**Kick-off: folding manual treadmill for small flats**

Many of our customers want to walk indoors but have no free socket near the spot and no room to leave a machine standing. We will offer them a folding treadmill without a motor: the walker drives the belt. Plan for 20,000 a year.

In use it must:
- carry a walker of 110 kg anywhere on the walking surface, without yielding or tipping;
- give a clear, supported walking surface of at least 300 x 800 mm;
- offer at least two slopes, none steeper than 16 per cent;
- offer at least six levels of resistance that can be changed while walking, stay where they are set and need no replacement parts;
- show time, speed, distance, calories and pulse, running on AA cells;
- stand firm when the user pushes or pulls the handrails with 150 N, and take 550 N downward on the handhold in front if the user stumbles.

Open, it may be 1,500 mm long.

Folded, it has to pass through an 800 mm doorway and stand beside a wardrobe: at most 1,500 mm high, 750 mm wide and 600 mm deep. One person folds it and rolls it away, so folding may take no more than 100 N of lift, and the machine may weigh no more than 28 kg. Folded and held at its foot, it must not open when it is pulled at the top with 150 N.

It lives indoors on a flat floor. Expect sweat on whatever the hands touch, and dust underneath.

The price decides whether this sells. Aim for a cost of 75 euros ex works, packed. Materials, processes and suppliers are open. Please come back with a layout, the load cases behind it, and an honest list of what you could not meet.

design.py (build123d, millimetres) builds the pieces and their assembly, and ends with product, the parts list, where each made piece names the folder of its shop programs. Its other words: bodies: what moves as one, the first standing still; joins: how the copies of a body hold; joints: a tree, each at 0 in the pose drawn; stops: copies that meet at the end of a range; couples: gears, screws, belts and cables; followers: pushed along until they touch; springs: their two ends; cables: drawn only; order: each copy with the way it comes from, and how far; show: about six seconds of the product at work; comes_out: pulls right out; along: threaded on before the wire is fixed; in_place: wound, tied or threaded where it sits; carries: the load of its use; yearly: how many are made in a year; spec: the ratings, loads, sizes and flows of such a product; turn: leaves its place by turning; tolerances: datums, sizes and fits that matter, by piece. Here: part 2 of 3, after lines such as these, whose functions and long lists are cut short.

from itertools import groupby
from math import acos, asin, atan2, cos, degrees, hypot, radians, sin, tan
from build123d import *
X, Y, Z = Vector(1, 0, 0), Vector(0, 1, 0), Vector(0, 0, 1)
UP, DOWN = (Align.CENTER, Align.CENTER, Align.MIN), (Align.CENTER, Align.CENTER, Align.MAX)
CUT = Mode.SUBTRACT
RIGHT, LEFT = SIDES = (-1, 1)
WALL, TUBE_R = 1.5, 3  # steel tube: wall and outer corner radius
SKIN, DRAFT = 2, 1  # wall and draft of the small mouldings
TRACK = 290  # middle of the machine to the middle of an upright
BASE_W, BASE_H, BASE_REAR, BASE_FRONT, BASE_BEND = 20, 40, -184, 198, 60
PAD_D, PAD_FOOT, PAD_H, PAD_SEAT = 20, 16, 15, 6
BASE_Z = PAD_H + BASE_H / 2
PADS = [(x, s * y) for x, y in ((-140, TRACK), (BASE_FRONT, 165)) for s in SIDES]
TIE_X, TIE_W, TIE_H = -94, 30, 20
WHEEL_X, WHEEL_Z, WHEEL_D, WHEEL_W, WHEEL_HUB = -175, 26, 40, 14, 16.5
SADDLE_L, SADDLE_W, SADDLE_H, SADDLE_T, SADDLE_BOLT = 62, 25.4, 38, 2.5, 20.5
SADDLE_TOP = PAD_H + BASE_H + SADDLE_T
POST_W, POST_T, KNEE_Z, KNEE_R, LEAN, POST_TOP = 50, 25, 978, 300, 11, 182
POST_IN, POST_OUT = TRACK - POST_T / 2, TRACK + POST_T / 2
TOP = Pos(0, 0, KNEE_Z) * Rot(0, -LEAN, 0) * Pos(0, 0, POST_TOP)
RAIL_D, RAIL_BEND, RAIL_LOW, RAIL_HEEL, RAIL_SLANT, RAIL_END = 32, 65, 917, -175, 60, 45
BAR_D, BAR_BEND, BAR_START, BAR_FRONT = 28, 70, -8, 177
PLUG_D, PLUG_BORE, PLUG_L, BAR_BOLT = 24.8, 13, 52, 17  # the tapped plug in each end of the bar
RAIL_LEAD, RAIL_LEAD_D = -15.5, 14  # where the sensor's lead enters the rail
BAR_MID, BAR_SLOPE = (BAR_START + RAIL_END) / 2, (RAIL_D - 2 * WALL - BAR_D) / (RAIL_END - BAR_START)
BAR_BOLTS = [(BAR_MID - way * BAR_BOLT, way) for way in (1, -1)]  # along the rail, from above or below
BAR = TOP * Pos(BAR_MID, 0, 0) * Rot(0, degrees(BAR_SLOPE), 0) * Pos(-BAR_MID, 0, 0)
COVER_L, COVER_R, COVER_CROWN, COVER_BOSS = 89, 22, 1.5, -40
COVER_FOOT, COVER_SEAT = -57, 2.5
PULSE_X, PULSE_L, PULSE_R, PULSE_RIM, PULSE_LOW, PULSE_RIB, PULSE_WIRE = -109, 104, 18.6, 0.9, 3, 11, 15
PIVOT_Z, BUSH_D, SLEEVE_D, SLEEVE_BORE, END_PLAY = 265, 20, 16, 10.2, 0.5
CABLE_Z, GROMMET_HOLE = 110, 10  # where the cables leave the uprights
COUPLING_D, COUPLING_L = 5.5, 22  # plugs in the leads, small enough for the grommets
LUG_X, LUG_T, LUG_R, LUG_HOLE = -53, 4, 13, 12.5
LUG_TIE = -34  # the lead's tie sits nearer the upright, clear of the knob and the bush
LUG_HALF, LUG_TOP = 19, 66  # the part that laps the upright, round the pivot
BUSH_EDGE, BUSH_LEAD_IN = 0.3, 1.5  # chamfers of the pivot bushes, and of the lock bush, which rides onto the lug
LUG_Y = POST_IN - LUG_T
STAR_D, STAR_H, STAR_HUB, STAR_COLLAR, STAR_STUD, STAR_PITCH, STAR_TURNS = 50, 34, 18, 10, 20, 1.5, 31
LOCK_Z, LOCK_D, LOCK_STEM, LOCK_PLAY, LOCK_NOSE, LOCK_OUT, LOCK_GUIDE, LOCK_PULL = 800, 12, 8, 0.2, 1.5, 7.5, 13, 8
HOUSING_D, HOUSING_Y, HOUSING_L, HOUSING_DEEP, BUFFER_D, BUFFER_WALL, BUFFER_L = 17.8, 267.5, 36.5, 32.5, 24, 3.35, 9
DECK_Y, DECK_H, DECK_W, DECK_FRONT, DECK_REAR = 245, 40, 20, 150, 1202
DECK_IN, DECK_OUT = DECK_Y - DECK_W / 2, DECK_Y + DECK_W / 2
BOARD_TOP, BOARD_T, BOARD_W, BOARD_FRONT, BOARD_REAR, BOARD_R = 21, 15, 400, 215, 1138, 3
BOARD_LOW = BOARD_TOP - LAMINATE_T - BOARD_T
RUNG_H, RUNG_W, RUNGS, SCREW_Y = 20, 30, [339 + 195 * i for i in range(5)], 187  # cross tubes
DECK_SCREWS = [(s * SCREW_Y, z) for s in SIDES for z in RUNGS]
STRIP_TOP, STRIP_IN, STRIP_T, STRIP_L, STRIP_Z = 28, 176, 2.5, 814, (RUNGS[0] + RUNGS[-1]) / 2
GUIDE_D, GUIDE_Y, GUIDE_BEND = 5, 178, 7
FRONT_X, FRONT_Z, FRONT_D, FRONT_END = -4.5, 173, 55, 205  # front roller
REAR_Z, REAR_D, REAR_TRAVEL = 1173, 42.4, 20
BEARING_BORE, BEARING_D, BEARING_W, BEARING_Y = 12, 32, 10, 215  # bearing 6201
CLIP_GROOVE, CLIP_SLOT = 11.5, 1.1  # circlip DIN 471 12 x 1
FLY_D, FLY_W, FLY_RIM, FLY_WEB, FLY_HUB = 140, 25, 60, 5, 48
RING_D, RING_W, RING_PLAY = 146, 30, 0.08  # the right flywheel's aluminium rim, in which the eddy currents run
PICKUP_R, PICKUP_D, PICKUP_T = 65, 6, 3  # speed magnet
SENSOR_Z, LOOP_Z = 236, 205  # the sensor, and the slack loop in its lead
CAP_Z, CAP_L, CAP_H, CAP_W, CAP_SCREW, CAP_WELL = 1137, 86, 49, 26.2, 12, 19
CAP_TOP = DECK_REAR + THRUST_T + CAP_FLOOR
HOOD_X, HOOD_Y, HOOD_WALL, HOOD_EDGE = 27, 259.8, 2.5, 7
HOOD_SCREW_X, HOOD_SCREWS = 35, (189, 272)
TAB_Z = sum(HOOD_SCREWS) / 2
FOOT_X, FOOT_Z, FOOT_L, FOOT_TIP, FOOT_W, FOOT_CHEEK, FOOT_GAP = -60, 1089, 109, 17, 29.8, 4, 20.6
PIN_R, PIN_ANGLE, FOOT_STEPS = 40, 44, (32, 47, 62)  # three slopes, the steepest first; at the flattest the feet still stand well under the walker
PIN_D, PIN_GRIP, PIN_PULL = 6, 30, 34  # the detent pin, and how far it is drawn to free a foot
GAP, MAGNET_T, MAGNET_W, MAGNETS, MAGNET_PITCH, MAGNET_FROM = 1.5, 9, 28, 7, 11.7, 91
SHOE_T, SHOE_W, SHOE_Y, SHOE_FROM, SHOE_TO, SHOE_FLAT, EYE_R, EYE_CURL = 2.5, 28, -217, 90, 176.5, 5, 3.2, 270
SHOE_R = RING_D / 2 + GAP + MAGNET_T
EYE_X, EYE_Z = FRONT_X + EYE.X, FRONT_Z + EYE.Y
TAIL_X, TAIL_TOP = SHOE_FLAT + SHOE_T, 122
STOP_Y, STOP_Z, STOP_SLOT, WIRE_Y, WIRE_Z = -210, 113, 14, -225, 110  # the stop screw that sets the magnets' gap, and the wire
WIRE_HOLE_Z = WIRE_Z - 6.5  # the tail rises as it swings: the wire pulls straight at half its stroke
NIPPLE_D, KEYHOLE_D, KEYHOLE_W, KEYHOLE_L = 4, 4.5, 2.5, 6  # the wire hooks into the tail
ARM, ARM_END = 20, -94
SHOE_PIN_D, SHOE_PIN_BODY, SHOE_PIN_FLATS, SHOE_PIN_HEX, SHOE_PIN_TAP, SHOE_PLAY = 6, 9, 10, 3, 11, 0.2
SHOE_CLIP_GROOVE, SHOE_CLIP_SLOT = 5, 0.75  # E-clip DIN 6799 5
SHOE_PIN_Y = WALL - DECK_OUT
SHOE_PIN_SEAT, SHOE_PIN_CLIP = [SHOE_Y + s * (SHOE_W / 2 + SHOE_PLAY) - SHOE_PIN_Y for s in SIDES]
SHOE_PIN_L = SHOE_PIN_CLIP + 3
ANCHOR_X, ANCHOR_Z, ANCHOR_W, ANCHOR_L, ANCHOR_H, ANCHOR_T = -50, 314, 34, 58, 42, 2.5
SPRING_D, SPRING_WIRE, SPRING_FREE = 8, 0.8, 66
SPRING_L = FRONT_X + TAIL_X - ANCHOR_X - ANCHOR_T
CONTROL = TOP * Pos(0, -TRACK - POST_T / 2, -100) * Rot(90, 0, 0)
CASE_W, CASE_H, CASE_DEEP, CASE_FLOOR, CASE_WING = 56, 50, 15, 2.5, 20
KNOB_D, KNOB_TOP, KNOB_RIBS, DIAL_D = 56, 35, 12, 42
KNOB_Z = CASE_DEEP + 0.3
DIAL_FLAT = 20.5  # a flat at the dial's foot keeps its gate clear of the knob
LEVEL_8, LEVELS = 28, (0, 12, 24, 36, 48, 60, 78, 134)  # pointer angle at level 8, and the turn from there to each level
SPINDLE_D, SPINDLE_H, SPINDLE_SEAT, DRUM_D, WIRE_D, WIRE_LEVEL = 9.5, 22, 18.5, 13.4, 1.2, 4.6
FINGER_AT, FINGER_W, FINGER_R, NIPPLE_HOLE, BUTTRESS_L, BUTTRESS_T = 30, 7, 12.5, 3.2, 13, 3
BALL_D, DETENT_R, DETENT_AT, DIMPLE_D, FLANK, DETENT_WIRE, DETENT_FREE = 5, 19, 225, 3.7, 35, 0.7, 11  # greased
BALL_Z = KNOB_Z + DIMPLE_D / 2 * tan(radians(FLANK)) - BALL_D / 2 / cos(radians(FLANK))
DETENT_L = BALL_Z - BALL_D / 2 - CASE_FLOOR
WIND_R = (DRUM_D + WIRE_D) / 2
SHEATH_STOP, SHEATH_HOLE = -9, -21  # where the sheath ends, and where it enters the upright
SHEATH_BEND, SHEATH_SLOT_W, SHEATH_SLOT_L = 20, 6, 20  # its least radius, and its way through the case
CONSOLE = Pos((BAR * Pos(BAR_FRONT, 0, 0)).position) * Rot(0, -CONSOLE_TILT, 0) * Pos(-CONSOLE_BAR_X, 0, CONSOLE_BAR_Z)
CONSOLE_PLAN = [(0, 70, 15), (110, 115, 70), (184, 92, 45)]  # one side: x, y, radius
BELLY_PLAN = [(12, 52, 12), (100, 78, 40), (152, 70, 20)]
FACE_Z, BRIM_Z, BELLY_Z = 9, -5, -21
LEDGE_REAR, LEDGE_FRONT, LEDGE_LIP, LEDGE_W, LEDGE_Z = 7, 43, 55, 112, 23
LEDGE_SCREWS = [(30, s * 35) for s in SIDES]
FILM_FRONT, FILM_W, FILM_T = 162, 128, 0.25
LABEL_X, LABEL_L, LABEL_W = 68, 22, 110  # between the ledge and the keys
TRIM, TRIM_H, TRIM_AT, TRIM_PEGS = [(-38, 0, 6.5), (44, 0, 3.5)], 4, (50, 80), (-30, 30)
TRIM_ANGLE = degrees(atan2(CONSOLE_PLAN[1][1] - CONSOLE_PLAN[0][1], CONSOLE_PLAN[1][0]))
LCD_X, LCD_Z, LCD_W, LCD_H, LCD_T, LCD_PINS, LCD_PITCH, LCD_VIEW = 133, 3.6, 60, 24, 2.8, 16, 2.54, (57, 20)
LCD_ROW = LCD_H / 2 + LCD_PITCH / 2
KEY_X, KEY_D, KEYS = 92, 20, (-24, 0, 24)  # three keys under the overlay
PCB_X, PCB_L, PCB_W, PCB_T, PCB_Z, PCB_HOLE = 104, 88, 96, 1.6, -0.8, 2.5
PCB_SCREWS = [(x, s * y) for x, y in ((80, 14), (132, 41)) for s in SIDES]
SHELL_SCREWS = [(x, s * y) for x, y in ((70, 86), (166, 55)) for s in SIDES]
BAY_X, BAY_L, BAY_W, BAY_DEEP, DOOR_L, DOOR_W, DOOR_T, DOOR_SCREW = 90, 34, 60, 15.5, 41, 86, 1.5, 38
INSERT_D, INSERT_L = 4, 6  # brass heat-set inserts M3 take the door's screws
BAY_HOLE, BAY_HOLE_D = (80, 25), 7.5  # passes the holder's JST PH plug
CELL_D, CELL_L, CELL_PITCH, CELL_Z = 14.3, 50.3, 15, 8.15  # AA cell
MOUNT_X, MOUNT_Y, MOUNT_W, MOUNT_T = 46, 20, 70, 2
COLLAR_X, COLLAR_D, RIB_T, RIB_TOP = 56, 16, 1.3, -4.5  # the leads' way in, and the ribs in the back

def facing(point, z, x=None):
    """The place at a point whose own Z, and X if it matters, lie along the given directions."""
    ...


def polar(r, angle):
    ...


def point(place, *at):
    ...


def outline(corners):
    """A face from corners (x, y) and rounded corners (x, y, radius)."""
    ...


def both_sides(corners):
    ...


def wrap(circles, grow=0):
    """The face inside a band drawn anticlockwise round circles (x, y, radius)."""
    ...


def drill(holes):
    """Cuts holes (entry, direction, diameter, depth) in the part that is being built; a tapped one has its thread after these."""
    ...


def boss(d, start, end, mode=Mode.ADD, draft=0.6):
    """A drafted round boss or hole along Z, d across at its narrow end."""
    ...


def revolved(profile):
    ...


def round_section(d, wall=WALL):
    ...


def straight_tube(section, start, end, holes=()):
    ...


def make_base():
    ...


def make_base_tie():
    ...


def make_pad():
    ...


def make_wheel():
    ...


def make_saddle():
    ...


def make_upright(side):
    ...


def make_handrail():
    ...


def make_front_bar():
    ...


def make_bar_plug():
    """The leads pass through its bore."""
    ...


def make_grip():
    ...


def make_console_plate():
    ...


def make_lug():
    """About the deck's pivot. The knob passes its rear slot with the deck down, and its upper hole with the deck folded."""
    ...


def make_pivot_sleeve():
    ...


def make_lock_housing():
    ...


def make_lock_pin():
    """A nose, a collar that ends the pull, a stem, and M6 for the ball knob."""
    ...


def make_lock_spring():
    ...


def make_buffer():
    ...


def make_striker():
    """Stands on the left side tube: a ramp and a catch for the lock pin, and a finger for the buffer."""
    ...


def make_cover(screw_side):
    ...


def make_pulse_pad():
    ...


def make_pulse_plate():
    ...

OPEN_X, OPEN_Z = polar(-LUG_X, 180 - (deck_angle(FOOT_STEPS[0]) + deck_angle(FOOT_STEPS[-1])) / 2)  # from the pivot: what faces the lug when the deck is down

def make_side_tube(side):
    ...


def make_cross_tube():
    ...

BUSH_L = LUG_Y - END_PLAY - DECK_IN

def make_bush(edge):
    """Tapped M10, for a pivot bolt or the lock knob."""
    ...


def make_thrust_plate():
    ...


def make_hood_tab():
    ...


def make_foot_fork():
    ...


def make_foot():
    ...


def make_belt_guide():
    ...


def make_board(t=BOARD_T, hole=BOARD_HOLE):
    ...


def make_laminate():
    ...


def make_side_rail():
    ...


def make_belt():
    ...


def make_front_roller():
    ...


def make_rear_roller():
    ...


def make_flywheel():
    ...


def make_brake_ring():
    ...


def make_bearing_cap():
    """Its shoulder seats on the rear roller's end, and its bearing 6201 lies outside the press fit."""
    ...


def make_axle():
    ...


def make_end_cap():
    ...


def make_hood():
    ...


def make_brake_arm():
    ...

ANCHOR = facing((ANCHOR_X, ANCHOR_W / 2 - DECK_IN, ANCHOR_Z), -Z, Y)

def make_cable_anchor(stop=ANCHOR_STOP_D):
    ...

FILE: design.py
def make_shoe():
    """About the flywheel's axis: an eye for the pivot, an arc for the magnets, a tail for the cable, the spring and the stop."""
    r, t = SHOE_R + SHOE_T / 2, SHOE_T
    with BuildPart() as shoe:
        with BuildLine() as path:
            arc = CenterArc((0, 0), r, SHOE_FROM, SHOE_TO - SHOE_FROM)
            lead = Line(arc @ 1, arc @ 1 + (arc % 1) * SHOE_FLAT)
            JernArc(lead @ 1, lead % 1, EYE_R + t / 2, EYE_CURL)
            run = Line(arc @ 0, arc @ 0 + X * SHOE_FLAT)
            bend = JernArc(run @ 1, X, 1.5 * t, 90)
            tail = Line(bend @ 1, ((bend @ 1).X, TAIL_TOP))
        with BuildSketch(Plane(tail @ 1, z_dir=-Y, x_dir=X)):
            Rectangle(t, SHOE_W)
        sweep(path=path.line)
        with BuildSketch(Plane.YZ.offset(TAIL_X)):
            with Locations((STOP_Z + 0.5 - STOP_SLOT / 2, SHOE_Y - STOP_Y)):
                SlotCenterToCenter(STOP_SLOT, 5.4)
            with Locations((WIRE_HOLE_Z, SHOE_Y - WIRE_Y - KEYHOLE_L / 2)):
                SlotCenterToCenter(KEYHOLE_L, KEYHOLE_W, rotation=90)
                with Locations((0, -KEYHOLE_L / 2)):
                    Circle(KEYHOLE_D / 2)
        extrude(amount=t, mode=CUT)
    return shoe.part


def make_shoe_pin():
    """A body that is tapped M6, a hexagon for the spanner, a journal for the shoe's eye, and a groove for its clip."""
    r, body, groove, clip, end = SHOE_PIN_D / 2, SHOE_PIN_BODY / 2, SHOE_CLIP_GROOVE / 2, SHOE_PIN_CLIP, SHOE_PIN_L
    with BuildPart() as pin:
        add(revolved([(0, SHOE_PIN_TAP + 3), (2.5, SHOE_PIN_TAP + 1.5), (2.5, SHOE_PIN_TAP), (3, SHOE_PIN_TAP), (3, 0), (body - 0.4, 0), (body, 0.4), (body, SHOE_PIN_SEAT), (r, SHOE_PIN_SEAT),
                      (r, clip), (groove, clip), (groove, clip + SHOE_CLIP_SLOT), (r, clip + SHOE_CLIP_SLOT), (r, end - 0.5), (r - 0.5, end), (0, end)]))
        with BuildSketch(Plane.XY.offset(SHOE_PIN_SEAT)):
            RegularPolygon(SHOE_PIN_FLATS / 2, 6, major_radius=False)
        extrude(amount=-SHOE_PIN_HEX)
    return pin.part


def make_brake_spring():
    return straight_tube(round_section(SPRING_D, SPRING_WIRE), 0, SPRING_L)


def sheath_slot():
    """The sheath curves down through the case's floor, and under its lower wall."""
    with BuildPart() as slot:
        with BuildSketch():
            with Locations((WIND_R, SHEATH_STOP - 0.5 - SHEATH_SLOT_L / 2)):
                SlotOverall(SHEATH_SLOT_L, SHEATH_SLOT_W, rotation=90)
        extrude(amount=CASE_FLOOR, taper=3)
    return slot.part


def make_control_case():
    with BuildPart() as case:
        with BuildSketch():
            RectangleRounded(CASE_W, CASE_H, 3)
        extrude(amount=CASE_DEEP, taper=DRAFT)
        with BuildSketch(Plane.XY.offset(CASE_DEEP)):
            RectangleRounded(CASE_W - 2 * SKIN, CASE_H - 2 * SKIN, 1.5)
        extrude(amount=CASE_FLOOR - CASE_DEEP, taper=DRAFT, mode=CUT)
        wing = (CASE_W - POST_W) / 2 - 0.2
        with BuildSketch():  # the wings astride the upright
            with Locations(*[(k * (CASE_W - wing) / 2, 0) for k in SIDES]):
                Rectangle(wing, CASE_H - 6)
        extrude(amount=-CASE_WING, taper=0.6)
        boss(SPINDLE_D - 0.4, 0, SPINDLE_H)
        boss(5.8, 0, SPINDLE_SEAT, CUT)
        with Locations((0, 0, SPINDLE_H)):
            Box(SPINDLE_D + 1, 2.1, 2.4, mode=CUT)  # keyway for the dial
        with BuildSketch(Plane.XY.offset(CASE_FLOOR)):  # buttresses stop the knob's finger end on
            for k, turn in zip(SIDES, (0, LEVELS[-1])):
                with Locations(Rot(0, 0, FINGER_AT + turn) * Pos(FINGER_R - BUTTRESS_T / 2, k * (FINGER_W + BUTTRESS_L + 0.1) / 2)):
                    Rectangle(BUTTRESS_T, BUTTRESS_L)
        extrude(amount=CASE_DEEP - CASE_FLOOR - 2, taper=0.6)
        with Locations(polar(DETENT_R, DETENT_AT)):
            boss(BALL_D + 3.5, CASE_FLOOR, CASE_DEEP)
            boss(BALL_D + 0.2, CASE_DEEP, CASE_FLOOR, CUT)
        with BuildSketch(Plane.XY.offset(CASE_FLOOR)):  # slotted stop for the sheath
            with Locations(*[(WIND_R + k * 2.3, SHEATH_STOP + 1.25) for k in SIDES]):
                Rectangle(3, 2.5)
        extrude(amount=WIRE_LEVEL, taper=DRAFT)
        add(sheath_slot(), mode=CUT)
        drill([((0, 0, 0), Z, 3.1, SPINDLE_H), *CASE_HOLES])
    return case.part


CASE_HOLES = [((CASE_W / 2, 0, -POST_T / 2), -X, 4.5, 6)]


def make_knob():
    r, dial, ledge, floor, low = KNOB_D / 2, DIAL_D / 2 + 0.3, KNOB_TOP - SKIN - 0.2, KNOB_Z + 2.5, CASE_FLOOR + 0.2
    bore = SPINDLE_D / 2 + 0.2
    with BuildPart() as knob:
        add(revolved([(bore + 0.15, low), (DRUM_D / 2 - 0.05, low), (DRUM_D / 2 + 0.1, KNOB_Z), (dial + 0.3, KNOB_Z), (dial + 0.6, ledge - 1), (r - 2.7, ledge - 1), (r - 2.2, KNOB_Z), (r, KNOB_Z), (r - 0.6, KNOB_TOP, 2.5),
                      (dial + 0.05, KNOB_TOP), (dial, ledge), (dial - 1.5, ledge), (dial - 1.8, floor), (bore, floor), (bore, KNOB_Z)]))
        with PolarLocations(r - 0.2, KNOB_RIBS, start_angle=LEVEL_8):  # grip ribs
            with Locations((0, 0, KNOB_Z)):
                Cone(1.9, 1.6, 15, align=UP)
        with BuildSketch(Plane.XY.offset(KNOB_TOP)):  # pointer
            with PolarLocations(dial + 2.8, 1, start_angle=LEVEL_8):
                RegularPolygon(2.4, 3, rotation=180)
        extrude(amount=0.5)
        with BuildSketch(Plane.XY.offset(KNOB_Z)):  # the finger holds the wire's nipple and meets the stops
            with PolarLocations((DRUM_D / 2 - 0.8 + FINGER_R) / 2, 1, start_angle=FINGER_AT):
                Rectangle(FINGER_R - DRUM_D / 2 + 0.8, FINGER_W + 0.1)
        extrude(amount=low - KNOB_Z, taper=0.6)
        with Locations(Rot(0, 0, FINGER_AT) * Pos(0, 0, low)):  # pocket for the nipple, and slit for the wire
            with Locations((WIND_R + 1.3, 0)):
                boss(NIPPLE_HOLE, 0, KNOB_Z - low, CUT)
            with Locations((WIND_R + 0.3, -FINGER_W / 2)):
                Box(WIRE_D + 0.3, FINGER_W, 3, align=UP, mode=CUT)
        with Locations(*[(*polar(DETENT_R, DETENT_AT - turn), KNOB_Z) for turn in LEVELS]):
            Cone(DIMPLE_D / 2, DIMPLE_D / 2 - 1 / tan(radians(FLANK)), 1, align=UP, mode=CUT)
    return knob.part


def make_dial():
    with BuildPart() as dial:
        boss(DIAL_D - 0.1, KNOB_TOP - SKIN, KNOB_TOP)
        split(bisect_by=Plane.ZX.offset(-DIAL_FLAT))
        boss(7, KNOB_TOP - SKIN, SPINDLE_H)
        with Locations((0, 0, SPINDLE_H)):
            Box(6, 1.9, 1, align=DOWN)
        boss(2.1, SPINDLE_H - 1, KNOB_TOP - 3, CUT)
        with BuildSketch(Plane.XY.offset(KNOB_TOP)):  # a tick for each level
            for turn in LEVELS:
                with PolarLocations(DIAL_D / 2 - 4.5, 1, start_angle=LEVEL_8 + turn):
                    Rectangle(5, 1.2)
        extrude(amount=-0.4, mode=CUT)
    return dial.part


def make_detent_spring():
    return straight_tube(round_section(BALL_D, DETENT_WIRE), 0, DETENT_L)


# ---- Console

def pillow(plan, start, end, edge, inset=0):
    """A drafted slab with a rounded far edge, from level start to end."""
    way = 1 if end > start else -1
    with BuildPart() as slab:
        with BuildSketch(Plane.XY.offset(start)):
            add(outline(both_sides(plan)))
            offset(amount=-inset)
        extrude(amount=end - start - way * inset, taper=3)
        fillet(slab.edges().group_by(Axis.Z)[-1 if way > 0 else 0], edge - inset)
    return slab.part


def console_top_form(inset=0):
    return pillow(CONSOLE_PLAN, 0, FACE_Z, 4, inset)


def ledge_form(inset=0):
    """The ledge for a tablet, filled in under its lip; with an inset, the room in it."""
    rear, front, top, half = LEDGE_REAR + inset, LEDGE_FRONT - inset - 0.5 if inset else LEDGE_LIP, LEDGE_Z - inset, LEDGE_W / 2 - inset
    with BuildPart() as form:
        with BuildSketch(Plane.XZ):
            add(outline([(rear, FACE_Z), (front + 0.4, FACE_Z), (front, top, 1.2), (rear + 1, top, 13 - inset)]))
        extrude(amount=LEDGE_W, both=True)
        with BuildSketch(Plane.YZ):
            add(outline([(-half - 0.6, FACE_Z), (half + 0.6, FACE_Z), (half, top + 1), (-half, top + 1)]))
        extrude(amount=LEDGE_LIP + 5, mode=Mode.INTERSECT)
    return form.part


def make_ledge():
    """Screwed on from inside, so that the face under its lip stays closed."""
    roof = LEDGE_Z - SKIN
    with BuildPart() as ledge:
        add(ledge_form())
        add(ledge_form(SKIN), mode=CUT)
        with BuildSketch(Plane.XZ):  # under the lip
            add(outline([(LEDGE_FRONT - 0.3, FACE_Z), (LEDGE_LIP + 1, FACE_Z), (LEDGE_LIP + 1, roof), (LEDGE_FRONT, roof, 1)]))
        extrude(amount=LEDGE_W, both=True, mode=CUT)
        with Locations(*LEDGE_SCREWS):
            boss(6, roof, FACE_Z)
            boss(2.2, FACE_Z, roof, CUT)
    return ledge.part

TRIMS = [Pos(TRIM_AT[0], s * TRIM_AT[1], FACE_Z) * Rot(0, 0, s * TRIM_ANGLE) for s in SIDES]


def make_console_top():
    inside = FACE_Z - SKIN
    with BuildPart() as shell:
        add(console_top_form())
        add(console_top_form(SKIN), mode=CUT)
        for places, d, pilot, end in ((SHELL_SCREWS, 6, 2.3, 0), (PCB_SCREWS, 5, 1.7, PCB_Z + PCB_T)):
            with Locations(*places):
                boss(d, inside, end)
            drill([((x, y, end), Z, pilot, inside + 0.6 - end) for x, y in places])
        with BuildSketch(Plane.XY.offset(inside)):
            with Locations((LCD_X + 1, 0)):
                RectangleRounded(*LCD_VIEW[::-1], 1)
            with Locations(*[(KEY_X, y) for y in KEYS]):
                Circle(KEY_D / 2)
            with Locations(*[tuple(point(trim, x, 0, 0))[:2] for trim in TRIMS for x in TRIM_PEGS], *LEDGE_SCREWS):
                Circle(1.6)
        extrude(amount=SKIN, mode=CUT)
    return shell.part

def console_back_form(inset=0):
    with BuildPart() as form:
        add(pillow(CONSOLE_PLAN, 0, BRIM_Z, 3.5, inset))
        add(pillow(BELLY_PLAN, 0, BELLY_Z, 5, inset))
        with BuildSketch(Plane.XY.offset(BELLY_Z)):  # the bay for the cells
            with Locations((BAY_X, 0)):
                RectangleRounded(BAY_L + 2 * inset, BAY_W + 2 * inset, 1 + inset)
        extrude(amount=BAY_DEEP + inset, taper=DRAFT, mode=CUT)
        if not inset:
            with Locations(*SHELL_SCREWS):
                boss(6, BRIM_Z, BRIM_Z / 2, CUT)
    return form.part


def make_console_back():
    with BuildPart() as shell:
        add(console_back_form())
        add(console_back_form(SKIN), mode=CUT)
        with BuildPart():  # ribs carry a hand's push to the screws
            with BuildSketch(Plane.XY.offset(RIB_TOP)):
                with Locations(*[(BAY_X, s * y) for y in (MOUNT_Y, (BAY_W + SKIN) / 2) for s in SIDES]):
                    Rectangle(2 * BAY_X, RIB_T)
            extrude(amount=BELLY_Z - RIB_TOP, taper=-0.6)
            add(console_back_form(SKIN / 2), mode=Mode.INTERSECT)
        with Locations((COLLAR_X, 0)):
            boss(COLLAR_D, BELLY_Z, BELLY_Z - MOUNT_T - 1)
            boss(COLLAR_D - 3, BELLY_Z + SKIN, BELLY_Z - MOUNT_T - 1, CUT)
        with Locations(*SHELL_SCREWS):
            boss(9, BRIM_Z + 1, 0)
            boss(6, BRIM_Z, BRIM_Z / 2, CUT)
        drill([((x, y, BRIM_Z), Z, 3.2, -BRIM_Z) for x, y in SHELL_SCREWS])
        for x, y, d, high in ((MOUNT_X, MOUNT_Y, 8.5, 13.5), (BAY_X, DOOR_SCREW, 2 * INSERT_D, INSERT_L + 3)):
            with Locations((x, -y), (x, y)):
                boss(d, BELLY_Z + 1, BELLY_Z + high)
        with Locations((MOUNT_X, -MOUNT_Y), (MOUNT_X, MOUNT_Y)):
            boss(3.1, BELLY_Z, BELLY_Z + 12, CUT)
        drill([((*BAY_HOLE, BELLY_Z + BAY_DEEP), Z, BAY_HOLE_D, SKIN), *[((BAY_X, s * DOOR_SCREW, BELLY_Z), Z, INSERT_D, INSERT_L + 1.5) for s in SIDES]])
    return shell.part


def make_battery_door():
    with BuildPart() as door:
        with BuildSketch():
            RectangleRounded(DOOR_L, DOOR_W, 5)
            with Locations((0, -DOOR_SCREW), (0, DOOR_SCREW)):
                Circle(1.7, mode=CUT)
        extrude(amount=DOOR_T)
        chamfer(door.faces().sort_by(Axis.Z)[-1].outer_wire().edges(), 0.6)
    return door.part


def make_console_trim():
    with BuildPart() as trim:
        with BuildSketch():
            add(wrap(TRIM))
        extrude(amount=TRIM_H, taper=3)
        fillet(trim.edges().group_by(Axis.Z)[-1], 2)
        with Locations(*[(x, 0) for x in TRIM_PEGS]):
            Cylinder(1.5, SKIN, align=DOWN)
    return trim.part


def make_overlay():
    with BuildPart() as film:
        with BuildSketch():
            add(outline(both_sides([(LEDGE_FRONT + 0.5, FILM_W / 2, 2), (FILM_FRONT, FILM_W / 2, 2)])))
        extrude(amount=FILM_T)
    return film.part


def make_label():
    """Tells the user to hold the rails when mounting, and to start with both feet on the side rails."""
    with BuildPart() as label:
        with BuildSketch():
            RectangleRounded(LABEL_L, LABEL_W, 2)
        extrude(amount=FILM_T)
    return label.part


LCD_PADS = [(LCD_X - LCD_ROW, (i - (LCD_PINS - 1) / 2) * LCD_PITCH) for i in range(LCD_PINS)]


def make_circuit_board():
    with BuildPart() as board:
        with BuildSketch():
            with Locations((PCB_X, 0)):
                Rectangle(PCB_L, PCB_W)
            with Locations(*PCB_SCREWS):
                Circle(PCB_HOLE / 2, mode=CUT)
            with Locations(*LCD_PADS):
                Circle(0.45, mode=CUT)
        extrude(amount=PCB_T)
    return board.part


# ---- Bought parts

HEADS = {"button": (1.75, 0.55), "cap": (1.68, 1), "pan": (1.87, 0.8), "tapping": (1.9, 0.83)}  # diameter and height, in thread diameters
NUTS = {5: (8, 4.7), 6: (10, 5.2), 8: (13, 6.8)}  # across flats, height
WASHERS = {6: (6.4, 12, 1.6), 8: (8.4, 16, 1.6), 10: (10.5, 20, 2)}
WASHER_T, THIN_NUT, PIN_EYE = WASHERS[6][2], 3, 7.25


def make_screw(kind, d, length):
    r, h = HEADS[kind][0] * d / 2, HEADS[kind][1] * d
    pan = [(r, 0.8 * h, 0.3 * r), (0.6 * r, h)]
    head = {"button": [(r, 0.15 * h), (0.85 * r, 0.65 * h, 0.6 * r), (0.42 * r, h)], "cap": [(r, 0.9 * h), (0.9 * r, h)], "pan": pan, "tapping": pan}[kind]
    lead_in = min(0.12 * d, 0.6)
    tip = (0.1 * d, 0.8 * d) if kind == "tapping" else (d / 2 - lead_in, lead_in)
    with BuildPart() as screw:
        add(revolved([(0, -length), (tip[0], -length), (d / 2, tip[1] - length), (d / 2, 0), (r, 0), *head, (0, h)]))
        with BuildSketch(Plane.XY.offset(h)):
            if head is pan:
                Rectangle(r, 0.2 * d)
                Rectangle(0.2 * d, r)
            else:
                RegularPolygon(0.31 * d if kind == "button" else 0.41 * d, 6, major_radius=False)
        extrude(amount=-0.55 * h, mode=CUT)
    return screw.part


def make_nut(d, height=None, nylon=0):
    flats, high = NUTS[d][0], height or NUTS[d][1]
    with BuildPart() as nut:
        with BuildSketch():
            RegularPolygon(flats / 2, 6, major_radius=False)
        extrude(amount=high)
        if nylon:
            with Locations((0, 0, high)):
                Cone(0.47 * flats, 0.4 * flats, nylon, align=UP)
        Cylinder(d / 2, high + nylon, align=UP, mode=CUT)
    return nut.part


def make_ring(bore, d, length):
    return straight_tube(round_section(d, (d - bore) / 2), 0, length)


def make_carriage_bolt():
    with BuildPart() as bolt:
        add(revolved([(0, -40), (3.4, -40), (4, -39.4), (4, 0), (9, 0), (9, 0.6), (5, 4, 9), (0, 4)]))
        with BuildSketch():
            RectangleRounded(8.05, 8.05, 1)
        extrude(amount=-4)
    return bolt.part


def make_circlip():
    with BuildPart() as clip:
        with BuildSketch():
            with Locations((0, 0.4)):
                Circle(7.2)
            with Locations((0, -6.5)):
                RectangleRounded(10, 5, 1.5)
                Rectangle(3.3, 6, mode=CUT)
            Circle(CLIP_GROOVE / 2, mode=CUT)
        extrude(amount=1)
    return clip.part


def make_shoe_clip():
    with BuildPart() as clip:
        with BuildSketch():
            add(round_section(11, (11 - SHOE_CLIP_GROOVE) / 2))
            Rectangle(11, 4.11, align=(Align.MIN, Align.CENTER), mode=CUT)
        extrude(amount=0.7)
    return clip.part


def make_foot_pin():
    r, tip = PIN_D / 2, -PIN_GRIP - 7
    with BuildPart() as pin:
        add(revolved([(0, tip), (r - 0.9, tip), (r, tip + 0.9), (r, 0), (r + 2, 0), (r + 2, 2), (r, 2), (r, 10, 0.8), (0, 10)]))
        with Locations((-r, 0, 2), (r, 0, 2)):
            Box(2.5, PIN_D + 1, 8, align=UP, mode=CUT)
        drill([((-r, 0, PIN_EYE), X, 2.5, PIN_D)])
        with Locations((r - 1.15, 0, -PIN_GRIP - 1.25)):
            Sphere(1.25)
    return pin.part


def make_star_grip():
    with BuildPart() as grip:
        with BuildSketch(Plane.XY.offset(STAR_H / 2)) as star:
            Circle(STAR_D / 2)
            with PolarLocations(STAR_D * 0.56, 7):
                Circle(STAR_D * 0.15, mode=CUT)
            fillet(star.vertices(), 3)
        extrude(amount=STAR_H / 2)
        fillet(grip.edges().group_by(Axis.Z)[-1], 2.5)
        Cylinder(STAR_HUB / 2, STAR_H / 2, align=UP)
        Cylinder(5.5, STAR_H / 2, align=UP, mode=CUT)
    return grip.part


def make_star_stud():
    top = STAR_COLLAR + STAR_H / 2
    return revolved([(0, -STAR_STUD), (4.1, -STAR_STUD), (5, 0.9 - STAR_STUD), (5, 0), (STAR_HUB / 2, 0), (STAR_HUB / 2, STAR_COLLAR), (5.5, STAR_COLLAR), (5.5, top), (0, top)])


def make_ball_knob():
    with BuildPart() as ball:
        with Locations((0, 0, 8)):
            Sphere(10)
        split(bisect_by=Plane.XY)
        Cylinder(3, 12, align=UP, mode=CUT)
    return ball.part


def make_pin_ring():
    with BuildPart() as ring:
        with Locations(facing((0, 0, PIN_EYE + 11.75), Y)):
            Torus(11.75, 0.75)
    return ring.part


def make_brake_magnet():
    with BuildPart() as magnet:
        with BuildSketch(Plane.XZ):
            with Locations((SHOE_R - MAGNET_T / 2, 0)):
                Rectangle(MAGNET_T, MAGNET_W)
        revolve(axis=Axis.Z, revolution_arc=MAGNET_PITCH - 0.5)
    return magnet.part


def make_adjuster():
    return revolved([(1.1, -12), (3, -12), (3, 13), (3.8, 13), (3.8, 26), (2.6, 26), (2.6, 16), (1.1, 16)])


def make_sensor():
    with BuildPart() as sensor:
        with Locations((0, 2, 0)):
            Box(12, 20, 2, align=UP)
        with Locations((0, 9, 0)):
            Box(12, 8, 8, align=UP)
        drill([((0, 0, 0), Z, 4.5, 2)])
    return sensor.part


def make_grommet():
    r = GROMMET_HOLE / 2
    return revolved([(3.5, -WALL - 2), (r + 2, -WALL - 2, 0.8), (r + 2, -WALL, 0.8), (r, -WALL), (r, 0), (r + 2, 0, 0.8), (r + 2, 2, 0.8), (3.5, 2)])


def make_tube_grommet():
    """A grommet as it lies on a round tube that runs along X."""
    r, axis = GROMMET_HOLE / 2, Plane.YZ.shift_origin((0, 0, -BAR_D / 2))
    with BuildPart() as grommet:
        for radius, d, wall in ((r, BAR_D, WALL), (r + 2, BAR_D + 4, 2), (r + 2, BAR_D - 2 * WALL, 2)):
            with BuildPart():
                with BuildSketch(axis):
                    add(round_section(d, wall))
                extrude(amount=2 * r, both=True)
                Cylinder(radius, BAR_D, mode=Mode.INTERSECT)
        Cylinder(3.5, BAR_D, mode=CUT)
    return grommet.part


def make_cable_tie():
    with BuildPart() as tie:
        with BuildSketch():
            RectangleRounded(2 * LUG_HALF + 2, LUG_T + 2, 1)
            with Locations((LUG_HALF + 2, 0)):
                Rectangle(4, 4)
            Rectangle(2 * LUG_HALF, LUG_T, mode=CUT)
        extrude(amount=1.25, both=True)
    return tie.part


def make_lcd_glass():
    with BuildPart() as glass:
        Box(LCD_W, LCD_H, LCD_T, align=UP)
        with Locations((0, -LCD_H / 2, 1.3)):
            Box(LCD_W, 5, LCD_T, align=UP, mode=CUT)
    return glass.part


def make_lcd_pins():
    edge, leg = -LCD_H / 2, -LCD_ROW
    with BuildPart() as pins:
        for _, y in LCD_PADS:
            with BuildSketch(Plane.YZ.offset(y)):
                add(outline([(edge + 1.5, 1.3), (edge + 1.5, 1.6), (leg - 0.15, 1.6), (leg - 0.15, -7), (leg + 0.15, -7), (leg + 0.15, -0.3), (edge + 1.5, -0.3), (edge + 1.5, 0), (edge, 0), (edge, 1.3)]))
        extrude(amount=0.3, both=True)
    return pins.part


def make_lcd_digits():
    with BuildPart() as digits:
        with BuildSketch(Plane.XY.offset(LCD_T)):
            with Locations((0, 1.25)), GridLocations(9, 0, 6, 1):
                with GridLocations(0, 5.28, 1, 3):
                    Rectangle(3.67, 1.44)
                with GridLocations(5.31, 6, 2, 2):
                    Rectangle(1.44, 5.7)
        extrude(amount=0.05)
    return digits.part


def make_cell():
    r = CELL_D / 2
    return revolved([(0, 0), (r, 0, 0.5), (r, CELL_L - 1.2, 0.5), (2.5, CELL_L - 1.2), (2.5, CELL_L), (0, CELL_L)])


def make_cell_tray():
    with BuildPart() as tray:
        Box(BAY_L - 2, BAY_W - 2, 15, align=UP)
        with Locations((0, 0, 1)):
            Box(BAY_L - 4.4, BAY_W - 5, 15, align=UP, mode=CUT)
    return tray.part


def make_cell_contacts():
    with BuildPart() as contacts:
        with Locations(*[facing((k * CELL_PITCH / 2, s * (BAY_W - 5) / 2, CELL_Z), -s * Y) for k in SIDES for s in SIDES]):
            Cone(4, 2, (BAY_W - 5 - CELL_L) / 2 + 0.3, align=UP)
    return contacts.part


# ---- Where things stand

AXLES = [facing((FRONT_X, 0, FRONT_Z), Y, X), facing((0, 0, REAR_Z), Y, Z)]
BEARINGS = [facing((x, s * BEARING_Y, z), s * Y, X) for x, z in ((FRONT_X, FRONT_Z), (0, REAR_Z)) for s in SIDES]
FLYWHEELS = [facing((FRONT_X, s * FRONT_END, FRONT_Z), s * Y, (-DECK_H / 2 - 4 - FRONT_X, 0, SENSOR_Z - FRONT_Z)) for s in SIDES]  # the speed magnet faces its sensor
FEET = [facing((FOOT_X, s * DECK_Y, FOOT_Z), -Y, X) * Rot(0, 0, FOOT_STEPS[0]) for s in SIDES]  # they stay out when folded
FOOT_PINS = [facing(point(foot, *polar(PIN_R, PIN_ANGLE), s * FOOT_W / 2), -s * Y, s * X) for s, foot in zip(SIDES, FEET)]
LOCK = facing((0, HOUSING_Y, LOCK_Z), Y)
CLAMP = facing((OPEN_X, POST_IN, PIVOT_Z + OPEN_Z), Y)
HANGING = Pos(0, 0, PIN_EYE) * Rot(90, 0, 0) * Pos(0, 0, -PIN_EYE)
DISPLAY = CONSOLE * Pos(LCD_X, 0, LCD_Z) * Rot(0, 0, -90)
SHOE = facing((FRONT_X, SHOE_Y, FRONT_Z), -Y, X)
SHOE_PIN = facing((EYE_X, SHOE_PIN_Y, EYE_Z), Y, Z)
SPRING = facing((ANCHOR_X + ANCHOR_T, STOP_Y, FRONT_Z + STOP_Z), X)
ADJUSTER = facing((ANCHOR_X, WIRE_Y, FRONT_Z + WIRE_Z), -X)
NIPPLE = Vector(FRONT_X + TAIL_X + SHOE_T, WIRE_Y, FRONT_Z + WIRE_HOLE_Z)
SENSOR = facing((-DECK_H / 2, DECK_Y, SENSOR_Z), -X, -Z)
DETENT = CONTROL * Pos(*polar(DETENT_R, DETENT_AT))
TOPS = [Pos(0, s * TRACK, 0) * TOP for s in SIDES]
BAY = CONSOLE * facing((BAY_X, 0, BELLY_Z + BAY_DEEP), -Z, X)
BAR_SEAT = RAIL_D / 2 - (BAR_BOLT - HEADS["button"][0] * 3) * BAR_SLOPE
# The leads part at every bolted joint; their couplings are pushed back into the rails, the left upright and the console's collar
COUPLINGS = [*[top * facing((-60, 0, 0), X, Y) for top in TOPS], TOPS[1] * Pos(RAIL_LEAD, 0, COVER_BOSS), facing((-12, POST_IN - 9, CABLE_Z + 40), -Z, X),
             *[CONSOLE * Pos(COLLAR_X, 0, BELLY_Z + 4) * Pos(*polar(COUPLING_D / 2 + 0.75, angle)) for angle in (-60, 180, 60)]]
SADDLE_BOLTS = [(k * SADDLE_BOLT, s) for s in SIDES for k in SIDES]

if __name__ == "__main__":
    pad, wheel, saddle, handrail, sleeve, plate, pulse_pad = make_pad(), make_wheel(), make_saddle(), make_handrail(), make_pivot_sleeve(), make_pulse_plate(), make_pulse_pad()
    boss_cover, screw_cover, cross_tube, bush, tab, fork, foot = make_cover(False), make_cover(True), make_cross_tube(), make_bush(BUSH_EDGE), make_hood_tab(), make_foot_fork(), make_foot()
    guide, side_rail, flywheel, bearing_cap, axle, end_cap, trim = make_belt_guide(), make_side_rail(), make_flywheel(), make_bearing_cap(), make_axle(), make_end_cap(), make_console_trim()
    carriage_bolt, circlip, magnet, grommet, cell, ring, foot_pin = make_carriage_bolt(), make_circlip(), make_brake_magnet(), make_grommet(), make_cell(), make_pin_ring(), make_foot_pin()
    inner_ring, outer_ring = make_ring(BEARING_BORE, 18.4, BEARING_W), make_ring(18.6, BEARING_D, BEARING_W)
    washer, lock_nut, thin_nut = {d: make_ring(*size) for d, size in WASHERS.items()}, make_nut(8, nylon=2.4), make_nut(6, THIN_NUT)
    st = {size: make_screw("tapping", *size) for size in ((2.2, 6.5), (2.9, 9.5), (3.5, 13), (3.5, 25), (4.2, 9.5), (4.2, 13), (4.2, 25))}
    m = {size: make_screw("button", *size) for size in ((6, 10), (6, 30), (8, 35), (8, 45), (10, 50))}
    tension_screw, thrust_plate, spacer, shim = make_screw("cap", 6, 55), make_thrust_plate(), make_ring(6.4, 10, ARM - 2 * WALL), make_ring(4.3, 9, 0.8)
    grip, bar_plug, coupling = make_grip(), make_bar_plug(), Cylinder(COUPLING_D / 2, COUPLING_L)
    insert, door_screw = straight_tube(round_section(INSERT_D, 0.5), -INSERT_L, 0), make_screw("pan", 3, 6)
    assembly = Compound(children=[
        Pos(0, 0, BASE_Z) * make_base(),  # Base-1
        facing((TIE_X, 0, BASE_Z), Y, X) * make_base_tie(),  # Base tie-1
        *[Pos(x, y, PAD_H) * pad for x, y in PADS],  # Pad
        *[facing((x, y, PAD_H - PAD_SEAT), -Z) * st[4.2, 13] for x, y in PADS],  # Pad screw

        *[facing((WHEEL_X, s * TRACK, WHEEL_Z), Y) * wheel for s in SIDES],  # Wheel
        *[facing((WHEEL_X, s * (TRACK + BASE_W / 2), WHEEL_Z), s * Y) * m[8, 35] for s in SIDES],  # Wheel bolt
        *[facing((WHEEL_X, s * (TRACK - BASE_W / 2), WHEEL_Z), -s * Y) * washer[8] for s in SIDES],  # Wheel washer
        *[facing((WHEEL_X, s * (TRACK - BASE_W / 2 - WASHER_T), WHEEL_Z), -s * Y) * lock_nut for s in SIDES],  # Wheel nut
        *[facing((0, s * TRACK, SADDLE_TOP), -Z, X) * saddle for s in SIDES],  # Saddle
        *[facing((x, s * (TRACK + SADDLE_W / 2), BASE_Z), s * Y, X) * carriage_bolt for x, s in SADDLE_BOLTS],  # Carriage bolt
        *[facing((x, s * (TRACK - SADDLE_W / 2), BASE_Z), -s * Y) * washer[8] for x, s in SADDLE_BOLTS],  # Saddle washer
        *[facing((x, s * (TRACK - SADDLE_W / 2 - WASHER_T), BASE_Z), -s * Y) * lock_nut for x, s in SADDLE_BOLTS],  # Saddle nut
        Pos(0, -TRACK, 0) * make_upright(RIGHT),  # Right upright-1
        Pos(0, TRACK, 0) * make_upright(LEFT),  # Left upright-1
        *[Pos(0, s * TRACK, 0) * handrail for s in SIDES],  # Handrail
        facing((0, POST_IN, PIVOT_Z), -Y, X) * make_lug(),  # Lock lug-1

        facing((LUG_TIE, LUG_Y + LUG_T / 2, PIVOT_Z), X, Z) * make_cable_tie(),  # Cable tie-1
        *[place * coupling for place in COUPLINGS],  # Lead coupling
        *[facing((0, s * POST_IN, CABLE_Z), -s * Y) * grommet for s in SIDES],  # Grommet
        BAR * make_front_bar(),  # Front bar-1
        *[BAR * Rot(turn, 0, 0) * grip for turn in (0, 180)],  # Grip
        *[BAR * facing((BAR_START, s * TRACK, 0), X, Z) * bar_plug for s in SIDES],  # Bar plug
        BAR * facing((BAR_FRONT + BAR_D / 2, 0, 0), X, Y) * make_tube_grommet(),  # Tube grommet-1
        CONSOLE * facing((0, 0, BELLY_Z), -Z, X) * make_console_plate(),  # Console plate-1
        *[BAR * facing((x, s * TRACK, way * BAR_SEAT), way * Z) * m[6, 10] for x, way in BAR_BOLTS for s in SIDES],  # Bar screw
        *[top * Rot(0, 0, 180) * boss_cover for top in TOPS],  # Boss cover
        *[top * screw_cover for top in TOPS],  # Screw cover
        *[top * facing((0, COVER_SEAT, COVER_BOSS), Y) * st[3.5, 13] for top in TOPS],  # Cover screw
        *[top * Pos(PULSE_X, 0, 0) * pulse_pad for top in TOPS],  # Pulse pad
        *[top * Pos(PULSE_X, 0, 0) * Rot(0, 0, turn) * plate for top in TOPS for turn in (0, 180)],  # Pulse plate
        *[top * facing((PULSE_X, 0, -RAIL_D / 2), -Z) * st[3.5, 25] for top in TOPS],  # Pulse pad screw
        CONTROL * make_control_case(),  # Control case-1
        CONTROL * facing(CASE_HOLES[0][0], X) * st[4.2, 9.5],  # Control screw-1
        CONTROL * make_knob(),  # Knob-1
        CONTROL * make_dial(),  # Dial-1
        CONTROL * facing((0, 0, SPINDLE_SEAT), -Z) * st[2.9, 9.5],  # Dial screw-1
        DETENT * Pos(0, 0, CASE_FLOOR) * make_detent_spring(),  # Detent spring-1
        DETENT * Pos(0, 0, BALL_Z) * Sphere(BALL_D / 2),  # Detent ball-1
        CONSOLE * make_console_top(),  # Console top-1
        CONSOLE * make_ledge(),  # Ledge-1
        *[CONSOLE * facing((x, y, FACE_Z - SKIN), -Z) * st[2.9, 9.5] for x, y in LEDGE_SCREWS],  # Ledge screw
        CONSOLE * make_console_back(),  # Console back-1
        *[CONSOLE * place * trim for place in TRIMS],  # Console trim
        CONSOLE * Pos(0, 0, FACE_Z) * make_overlay(),  # Overlay-1
        CONSOLE * Pos(LABEL_X, 0, FACE_Z + FILM_T) * make_label(),  # Label-1
        CONSOLE * Pos(0, 0, PCB_Z) * make_circuit_board(),  # Circuit board-1
        DISPLAY * make_lcd_glass(),  # LCD glass-1
        DISPLAY * make_lcd_pins(),  # LCD pins-1
        DISPLAY * make_lcd_digits(),  # LCD digits-1
        *[CONSOLE * facing((x, y, PCB_Z), -Z) * st[2.2, 6.5] for x, y in PCB_SCREWS],  # Circuit screw
        *[CONSOLE * facing((x, y, BRIM_Z / 2), -Z) * st[2.9, 9.5] for x, y in SHELL_SCREWS],  # Shell screw
        BAY * make_cell_tray(),  # Cell tray-1
        BAY * make_cell_contacts(),  # Cell contacts-1
        *[BAY * facing((s * CELL_PITCH / 2, s * CELL_L / 2, CELL_Z), -s * Y) * cell for s in SIDES],  # Cell
        BAY * Pos(0, 0, BAY_DEEP) * make_battery_door(),  # Battery door-1
        *[BAY * Pos(0, s * DOOR_SCREW, BAY_DEEP) * insert for s in SIDES],  # Door insert
        *[BAY * Pos(0, s * DOOR_SCREW, BAY_DEEP + DOOR_T) * door_screw for s in SIDES],  # Door screw
        *[CONSOLE * facing((MOUNT_X, s * MOUNT_Y, BELLY_Z - MOUNT_T), -Z) * st[4.2, 13] for s in SIDES],  # Console screw
        Pos(0, -DECK_Y, 0) * make_side_tube(RIGHT),  # Right side tube-1
        Pos(0, DECK_Y, 0) * make_side_tube(LEFT),  # Left side tube-1
        *[facing((BOARD_LOW - RUNG_H / 2, 0, z), Y, X) * cross_tube for z in RUNGS],  # Cross tube
        *[facing((0, s * DECK_IN, PIVOT_Z), s * Y) * bush for s in SIDES],  # Pivot bush
        facing((OPEN_X, DECK_IN, PIVOT_Z + OPEN_Z), Y) * make_bush(BUSH_LEAD_IN),  # Lock bush-1
        Pos(0, DECK_OUT, LOCK_Z - LUG_T / 2) * make_striker(),  # Striker-1
        *[facing((0, s * (DECK_IN + BUSH_L), PIVOT_Z), s * Y) * sleeve for s in SIDES],  # Pivot sleeve
        *[facing((0, s * (POST_OUT + END_PLAY), PIVOT_Z), s * Y) * washer[10] for s in SIDES],  # Pivot washer
        *[facing((0, s * (POST_OUT + END_PLAY + WASHERS[10][2]), PIVOT_Z), s * Y) * m[10, 50] for s in SIDES],  # Pivot bolt
        *[facing((0, s * DECK_OUT, TAB_Z), s * Y, X) * tab for s in SIDES],  # Hood tab
        *[facing((-DECK_H / 2, s * DECK_Y, FOOT_Z), -X, Z) * fork for s in SIDES],  # Foot fork
        *[Pos(0, s * GUIDE_Y, RUNGS[0]) * guide for s in SIDES],  # Belt guide
        facing((-DECK_H / 2, -DECK_Y, EYE_Z), -X, Z) * make_brake_arm(),  # Brake arm-1
        ANCHOR * make_cable_anchor(),  # Cable anchor-1
        facing((BOARD_LOW, 0, 0), X, Z) * make_board(),  # Board-1
        facing((BOARD_LOW + BOARD_T, 0, 0), X, Z) * make_laminate(),  # Laminate-1
        *[Pos(0, 0, STRIP_Z) * Rot(turn, 0, 0) * side_rail for turn in (180, 0)],  # Side rail
        *[facing((BOARD_TOP + STRIP_T, y, z), X) * st[4.2, 25] for y, z in DECK_SCREWS],  # Deck screw
        make_belt(),  # Belt-1
        AXLES[0] * make_front_roller(),  # Front roller-1
        AXLES[1] * make_rear_roller(),  # Rear roller-1
        *[place * axle for place in AXLES],  # Axle
        *[place * flywheel for place in FLYWHEELS],  # Flywheel
        FLYWHEELS[0] * Pos(0, 0, (FLY_W - RING_W) / 2) * make_brake_ring(),  # Brake ring-1
        FLYWHEELS[1] * Pos(PICKUP_R, 0, FLY_W - PICKUP_T) * Cylinder(PICKUP_D / 2, PICKUP_T, align=UP),  # Speed magnet-1
        *[place * bearing_cap for place in BEARINGS[2:]],  # Bearing cap
        *[place * inner_ring for place in BEARINGS],  # Inner ring
        *[place * outer_ring for place in BEARINGS],  # Outer ring
        *[place * Pos(0, 0, BEARING_W) * circlip for place in BEARINGS],  # Circlip
        *[facing((DECK_H / 2, s * DECK_Y, FRONT_Z), X) * m[6, 30] for s in SIDES],  # Axle screw
        *[facing((DECK_H / 2 - WALL, s * DECK_Y, FRONT_Z), -X) * spacer for s in SIDES],  # Spacer
        *[Pos(0, s * DECK_Y, DECK_REAR) * thrust_plate for s in SIDES],  # Thrust plate
        *[facing((0, s * DECK_OUT, CAP_Z + CAP_SCREW), s * Y) * shim for s in SIDES],  # Cap washer
        *[facing((0, s * DECK_Y, CAP_Z), Z, -s * X) * end_cap for s in SIDES],  # End cap
        *[facing((0, s * (DECK_Y + CAP_W / 2), CAP_Z + CAP_SCREW), s * Y) * st[4.2, 9.5] for s in SIDES],  # Cap screw
        *[Pos(0, s * DECK_Y, CAP_TOP) * washer[6] for s in SIDES],  # Tension washer
        *[Pos(0, s * DECK_Y, CAP_TOP + WASHER_T) * tension_screw for s in SIDES],  # Tension screw
        Pos(HOOD_X, 0, 0) * make_hood(),  # Hood-1
        *[facing((HOOD_SCREW_X, s * (HOOD_Y - 0.1), z), s * Y) * st[4.2, 13] for s in SIDES for z in HOOD_SCREWS],  # Hood screw
        SENSOR * make_sensor(),  # Speed sensor-1
        SENSOR * Pos(0, 0, 2) * st[4.2, 9.5],  # Sensor screw-1
        SHOE * make_shoe(),  # Brake shoe-1
        *[SHOE * Rot(0, 0, MAGNET_FROM + i * MAGNET_PITCH) * magnet for i in range(MAGNETS)],  # Brake magnet
        facing((EYE_X, -DECK_OUT - WASHER_T, EYE_Z), -Y) * m[6, 10],  # Shoe bolt-1
        facing((EYE_X, -DECK_OUT, EYE_Z), -Y) * washer[6],  # Shoe washer-1
        SHOE_PIN * make_shoe_pin(),  # Shoe pin-1
        SHOE_PIN * Pos(0, 0, SHOE_PIN_CLIP) * make_shoe_clip(),  # Shoe clip-1
        SPRING * make_brake_spring(),  # Brake spring-1
        SPRING * Pos(0, 0, SPRING_L + SHOE_T) * make_screw("cap", 5, 65),  # Stop screw-1
        SPRING * facing((0, 0, -ANCHOR_T), -Z) * make_nut(5),  # Stop nut-1
        ADJUSTER * make_adjuster(),  # Cable adjuster-1
        facing(NIPPLE, X) * Cylinder(NIPPLE_D / 2, 5, align=UP),  # Cable nipple-1
        *[ADJUSTER * Pos(0, 0, z) * thin_nut for z in (0, -ANCHOR_T - THIN_NUT)],  # Adjuster nut
        *[place * foot for place in FEET],  # Foot
        *[facing((FOOT_X, s * (DECK_Y + k * FOOT_W / 2), FOOT_Z), k * s * Y) * washer[8] for s in SIDES for k in (1, -1)],  # Foot washer
        *[facing((FOOT_X, s * (DECK_Y + FOOT_W / 2 + WASHER_T), FOOT_Z), s * Y) * m[8, 45] for s in SIDES],  # Foot bolt
        *[facing((FOOT_X, s * (DECK_Y - FOOT_W / 2 - WASHER_T), FOOT_Z), -s * Y) * lock_nut for s in SIDES],  # Foot nut
        *[place * foot_pin for place in FOOT_PINS],  # Foot pin
        *[place * HANGING * ring for place in FOOT_PINS],  # Foot pin ring
        LOCK * make_lock_housing(),  # Lock housing-1
        LOCK * Pos(0, 0, 0.5) * make_buffer(),  # Buffer-1
        LOCK * make_lock_pin(),  # Lock pin-1
        LOCK * Pos(0, 0, LOCK_GUIDE) * make_lock_spring(),  # Lock spring-1
        LOCK * Pos(0, 0, HOUSING_L) * make_ball_knob(),  # Ball knob-1
        CLAMP * make_star_stud(),  # Clamp stud-1
        CLAMP * Pos(0, 0, STAR_COLLAR) * make_star_grip(),  # Clamp grip-1
    ])


def copies(name, count, first=1):
    return [f"{name}-{i}" for i in range(first, first + count)]


def put(names, way=None, travel=30):
    step = {"put": [names] if isinstance(names, str) else names}
    return step if way is None else {**step, "from": way.normalized(), "travel": travel}


def each_side(name, way, travel=30, count=1):
    """Puts the right copies from the given way, and the left ones from its mirror image."""
    return [put(copies(name, count, 1 + i * count), Vector(way.X, -s * way.Y, way.Z), travel) for i, s in enumerate(SIDES)]


def lead(d, finish, *stations):
    return {"d": d, "finish": finish, "through": [[body, Vector(at), Vector(way).normalized()] for body, at, way in stations]}


def hinge(name, on, at, axis, **more):
    return {"name": name, "type": "hinge", "on": on, "moves": name, "at": at, "axis": axis, **more}


def pin_slide(name, on, place, travel):
    return {"name": name, "type": "slide", "on": on, "moves": name, "at": place.position, "axis": Plane(place).z_dir, "range": [0, travel], "comes_out": True}


STEEL, SHEET, POWDER, BLACK, GREY = "mild steel S235", "steel DC01", "#232325 paint", "#1c1c1e plastic", "#535c62 plastic"

MADE = [  # material, finish, pieces
    (STEEL, POWDER, "Base, Base tie, Right upright, Left upright, Handrail, Front bar, Right side tube, Left side tube, Cross tube, Pivot bush, Lock bush, Belt guide, Brake arm"),
    (STEEL, POWDER, "Bar plug, Lock lug, Lock housing, Striker"),
    ("free-cutting steel 11SMnPb30", "zinc steel", "Lock pin"),
    ("cold-heading steel C10C", "zinc steel", "Shoe pin"),
    (SHEET, POWDER, "Saddle, Console plate, Hood tab, Foot fork, Cable anchor"),
    (STEEL, "zinc steel", "Pivot sleeve, Front roller, Rear roller"),
    (SHEET, "blackened steel", "Brake shoe"),
    (SHEET, "zinc steel", "Thrust plate"),
    ("aluminium 6061-T6", "aluminium", "Brake ring, Bearing cap"),
    ("steel C45", "zinc steel", "Axle"),
    ("cast iron", "black paint", "Flywheel"),
    ("stainless steel 304", "stainless steel", "Pulse plate, Brake spring, Detent spring, Lock spring"),
    ("MDF", "black paint", "Board"),
    ("phenolic laminate", BLACK, "Laminate"),
    ("TPU", BLACK, "Buffer"),
    ("rubber", "black rubber", "Pad"),
    ("PVC", BLACK, "Side rail"),
    ("PA6", BLACK, "Wheel"),
    ("PA6-GF30", "#2c2e33 plastic", "Foot"),
    ("ABS", GREY, "Boss cover, Screw cover, End cap"),
    ("ABS", "#33383c plastic", "Hood"),
    ("ABS", BLACK, "Pulse pad, Control case, Dial, Console back, Battery door"),
    ("acetal (POM)", BLACK, "Knob"),
    ("ABS", "#4a4b4d plastic", "Console top, Ledge"),
    ("ABS", "#d8201c plastic", "Console trim"),
    ("PET", "clear", "Overlay"),
    ("PET", "#f2c230 plastic", "Label"),
    ("FR4", "green", "Circuit board"),
]

STANDARD = {
    "TAPPING 2.2x6.5": "Circuit screw", "TAPPING 2.9x9.5": "Dial screw, Shell screw, Ledge screw", "TAPPING 3.5x13": "Cover screw", "TAPPING 3.5x25": "Pulse pad screw",
    "TAPPING 4.2x9.5": "Control screw, Cap screw, Sensor screw", "TAPPING 4.2x13": "Pad screw, Console screw, Hood screw", "TAPPING 4.2x25": "Deck screw",
    "ISO7380 M6x10": "Bar screw, Shoe bolt", "ISO7380 M6x30": "Axle screw", "ISO7380 M8x35": "Wheel bolt", "ISO7380 M8x45": "Foot bolt", "ISO7380 M10x50": "Pivot bolt",
    "ISO4762 M5x65": "Stop screw", "ISO4762 M6x55 full thread": "Tension screw", "ISO4032 M5": "Stop nut", "ISO4035 M6": "Adjuster nut", "ISO7040 M8": "Wheel nut, Saddle nut, Foot nut",
    "ISO7089 M6": "Tension washer, Shoe washer", "ISO7089 M8": "Wheel washer, Saddle washer, Foot washer", "ISO7089 M10": "Pivot washer", "NYLON M4": "Cap washer",
    "ISO7045 M3x6": "Door screw", "INSERT M3x6": "Door insert", "DIN6799 5": "Shoe clip",
    "BEARING 6201": "Inner ring, Outer ring", "BALL 5": "Detent ball", "MAGNET 6x3": "Speed magnet", "CELL AA": "Cell",
}
LCD, HOLDER = "segment LCD glass 6 digits, 16 pins at 2.54, 60 x 24", "battery holder 2 x AA, 58 x 32 x 15, leads, 3 V"
FOOT_PIN, STAR = "detent pin 6 x 30 with ring, stainless, 17 kN double shear", "star knob 50 with a steel collar 18 x 10 and an M10 x 20 stud"
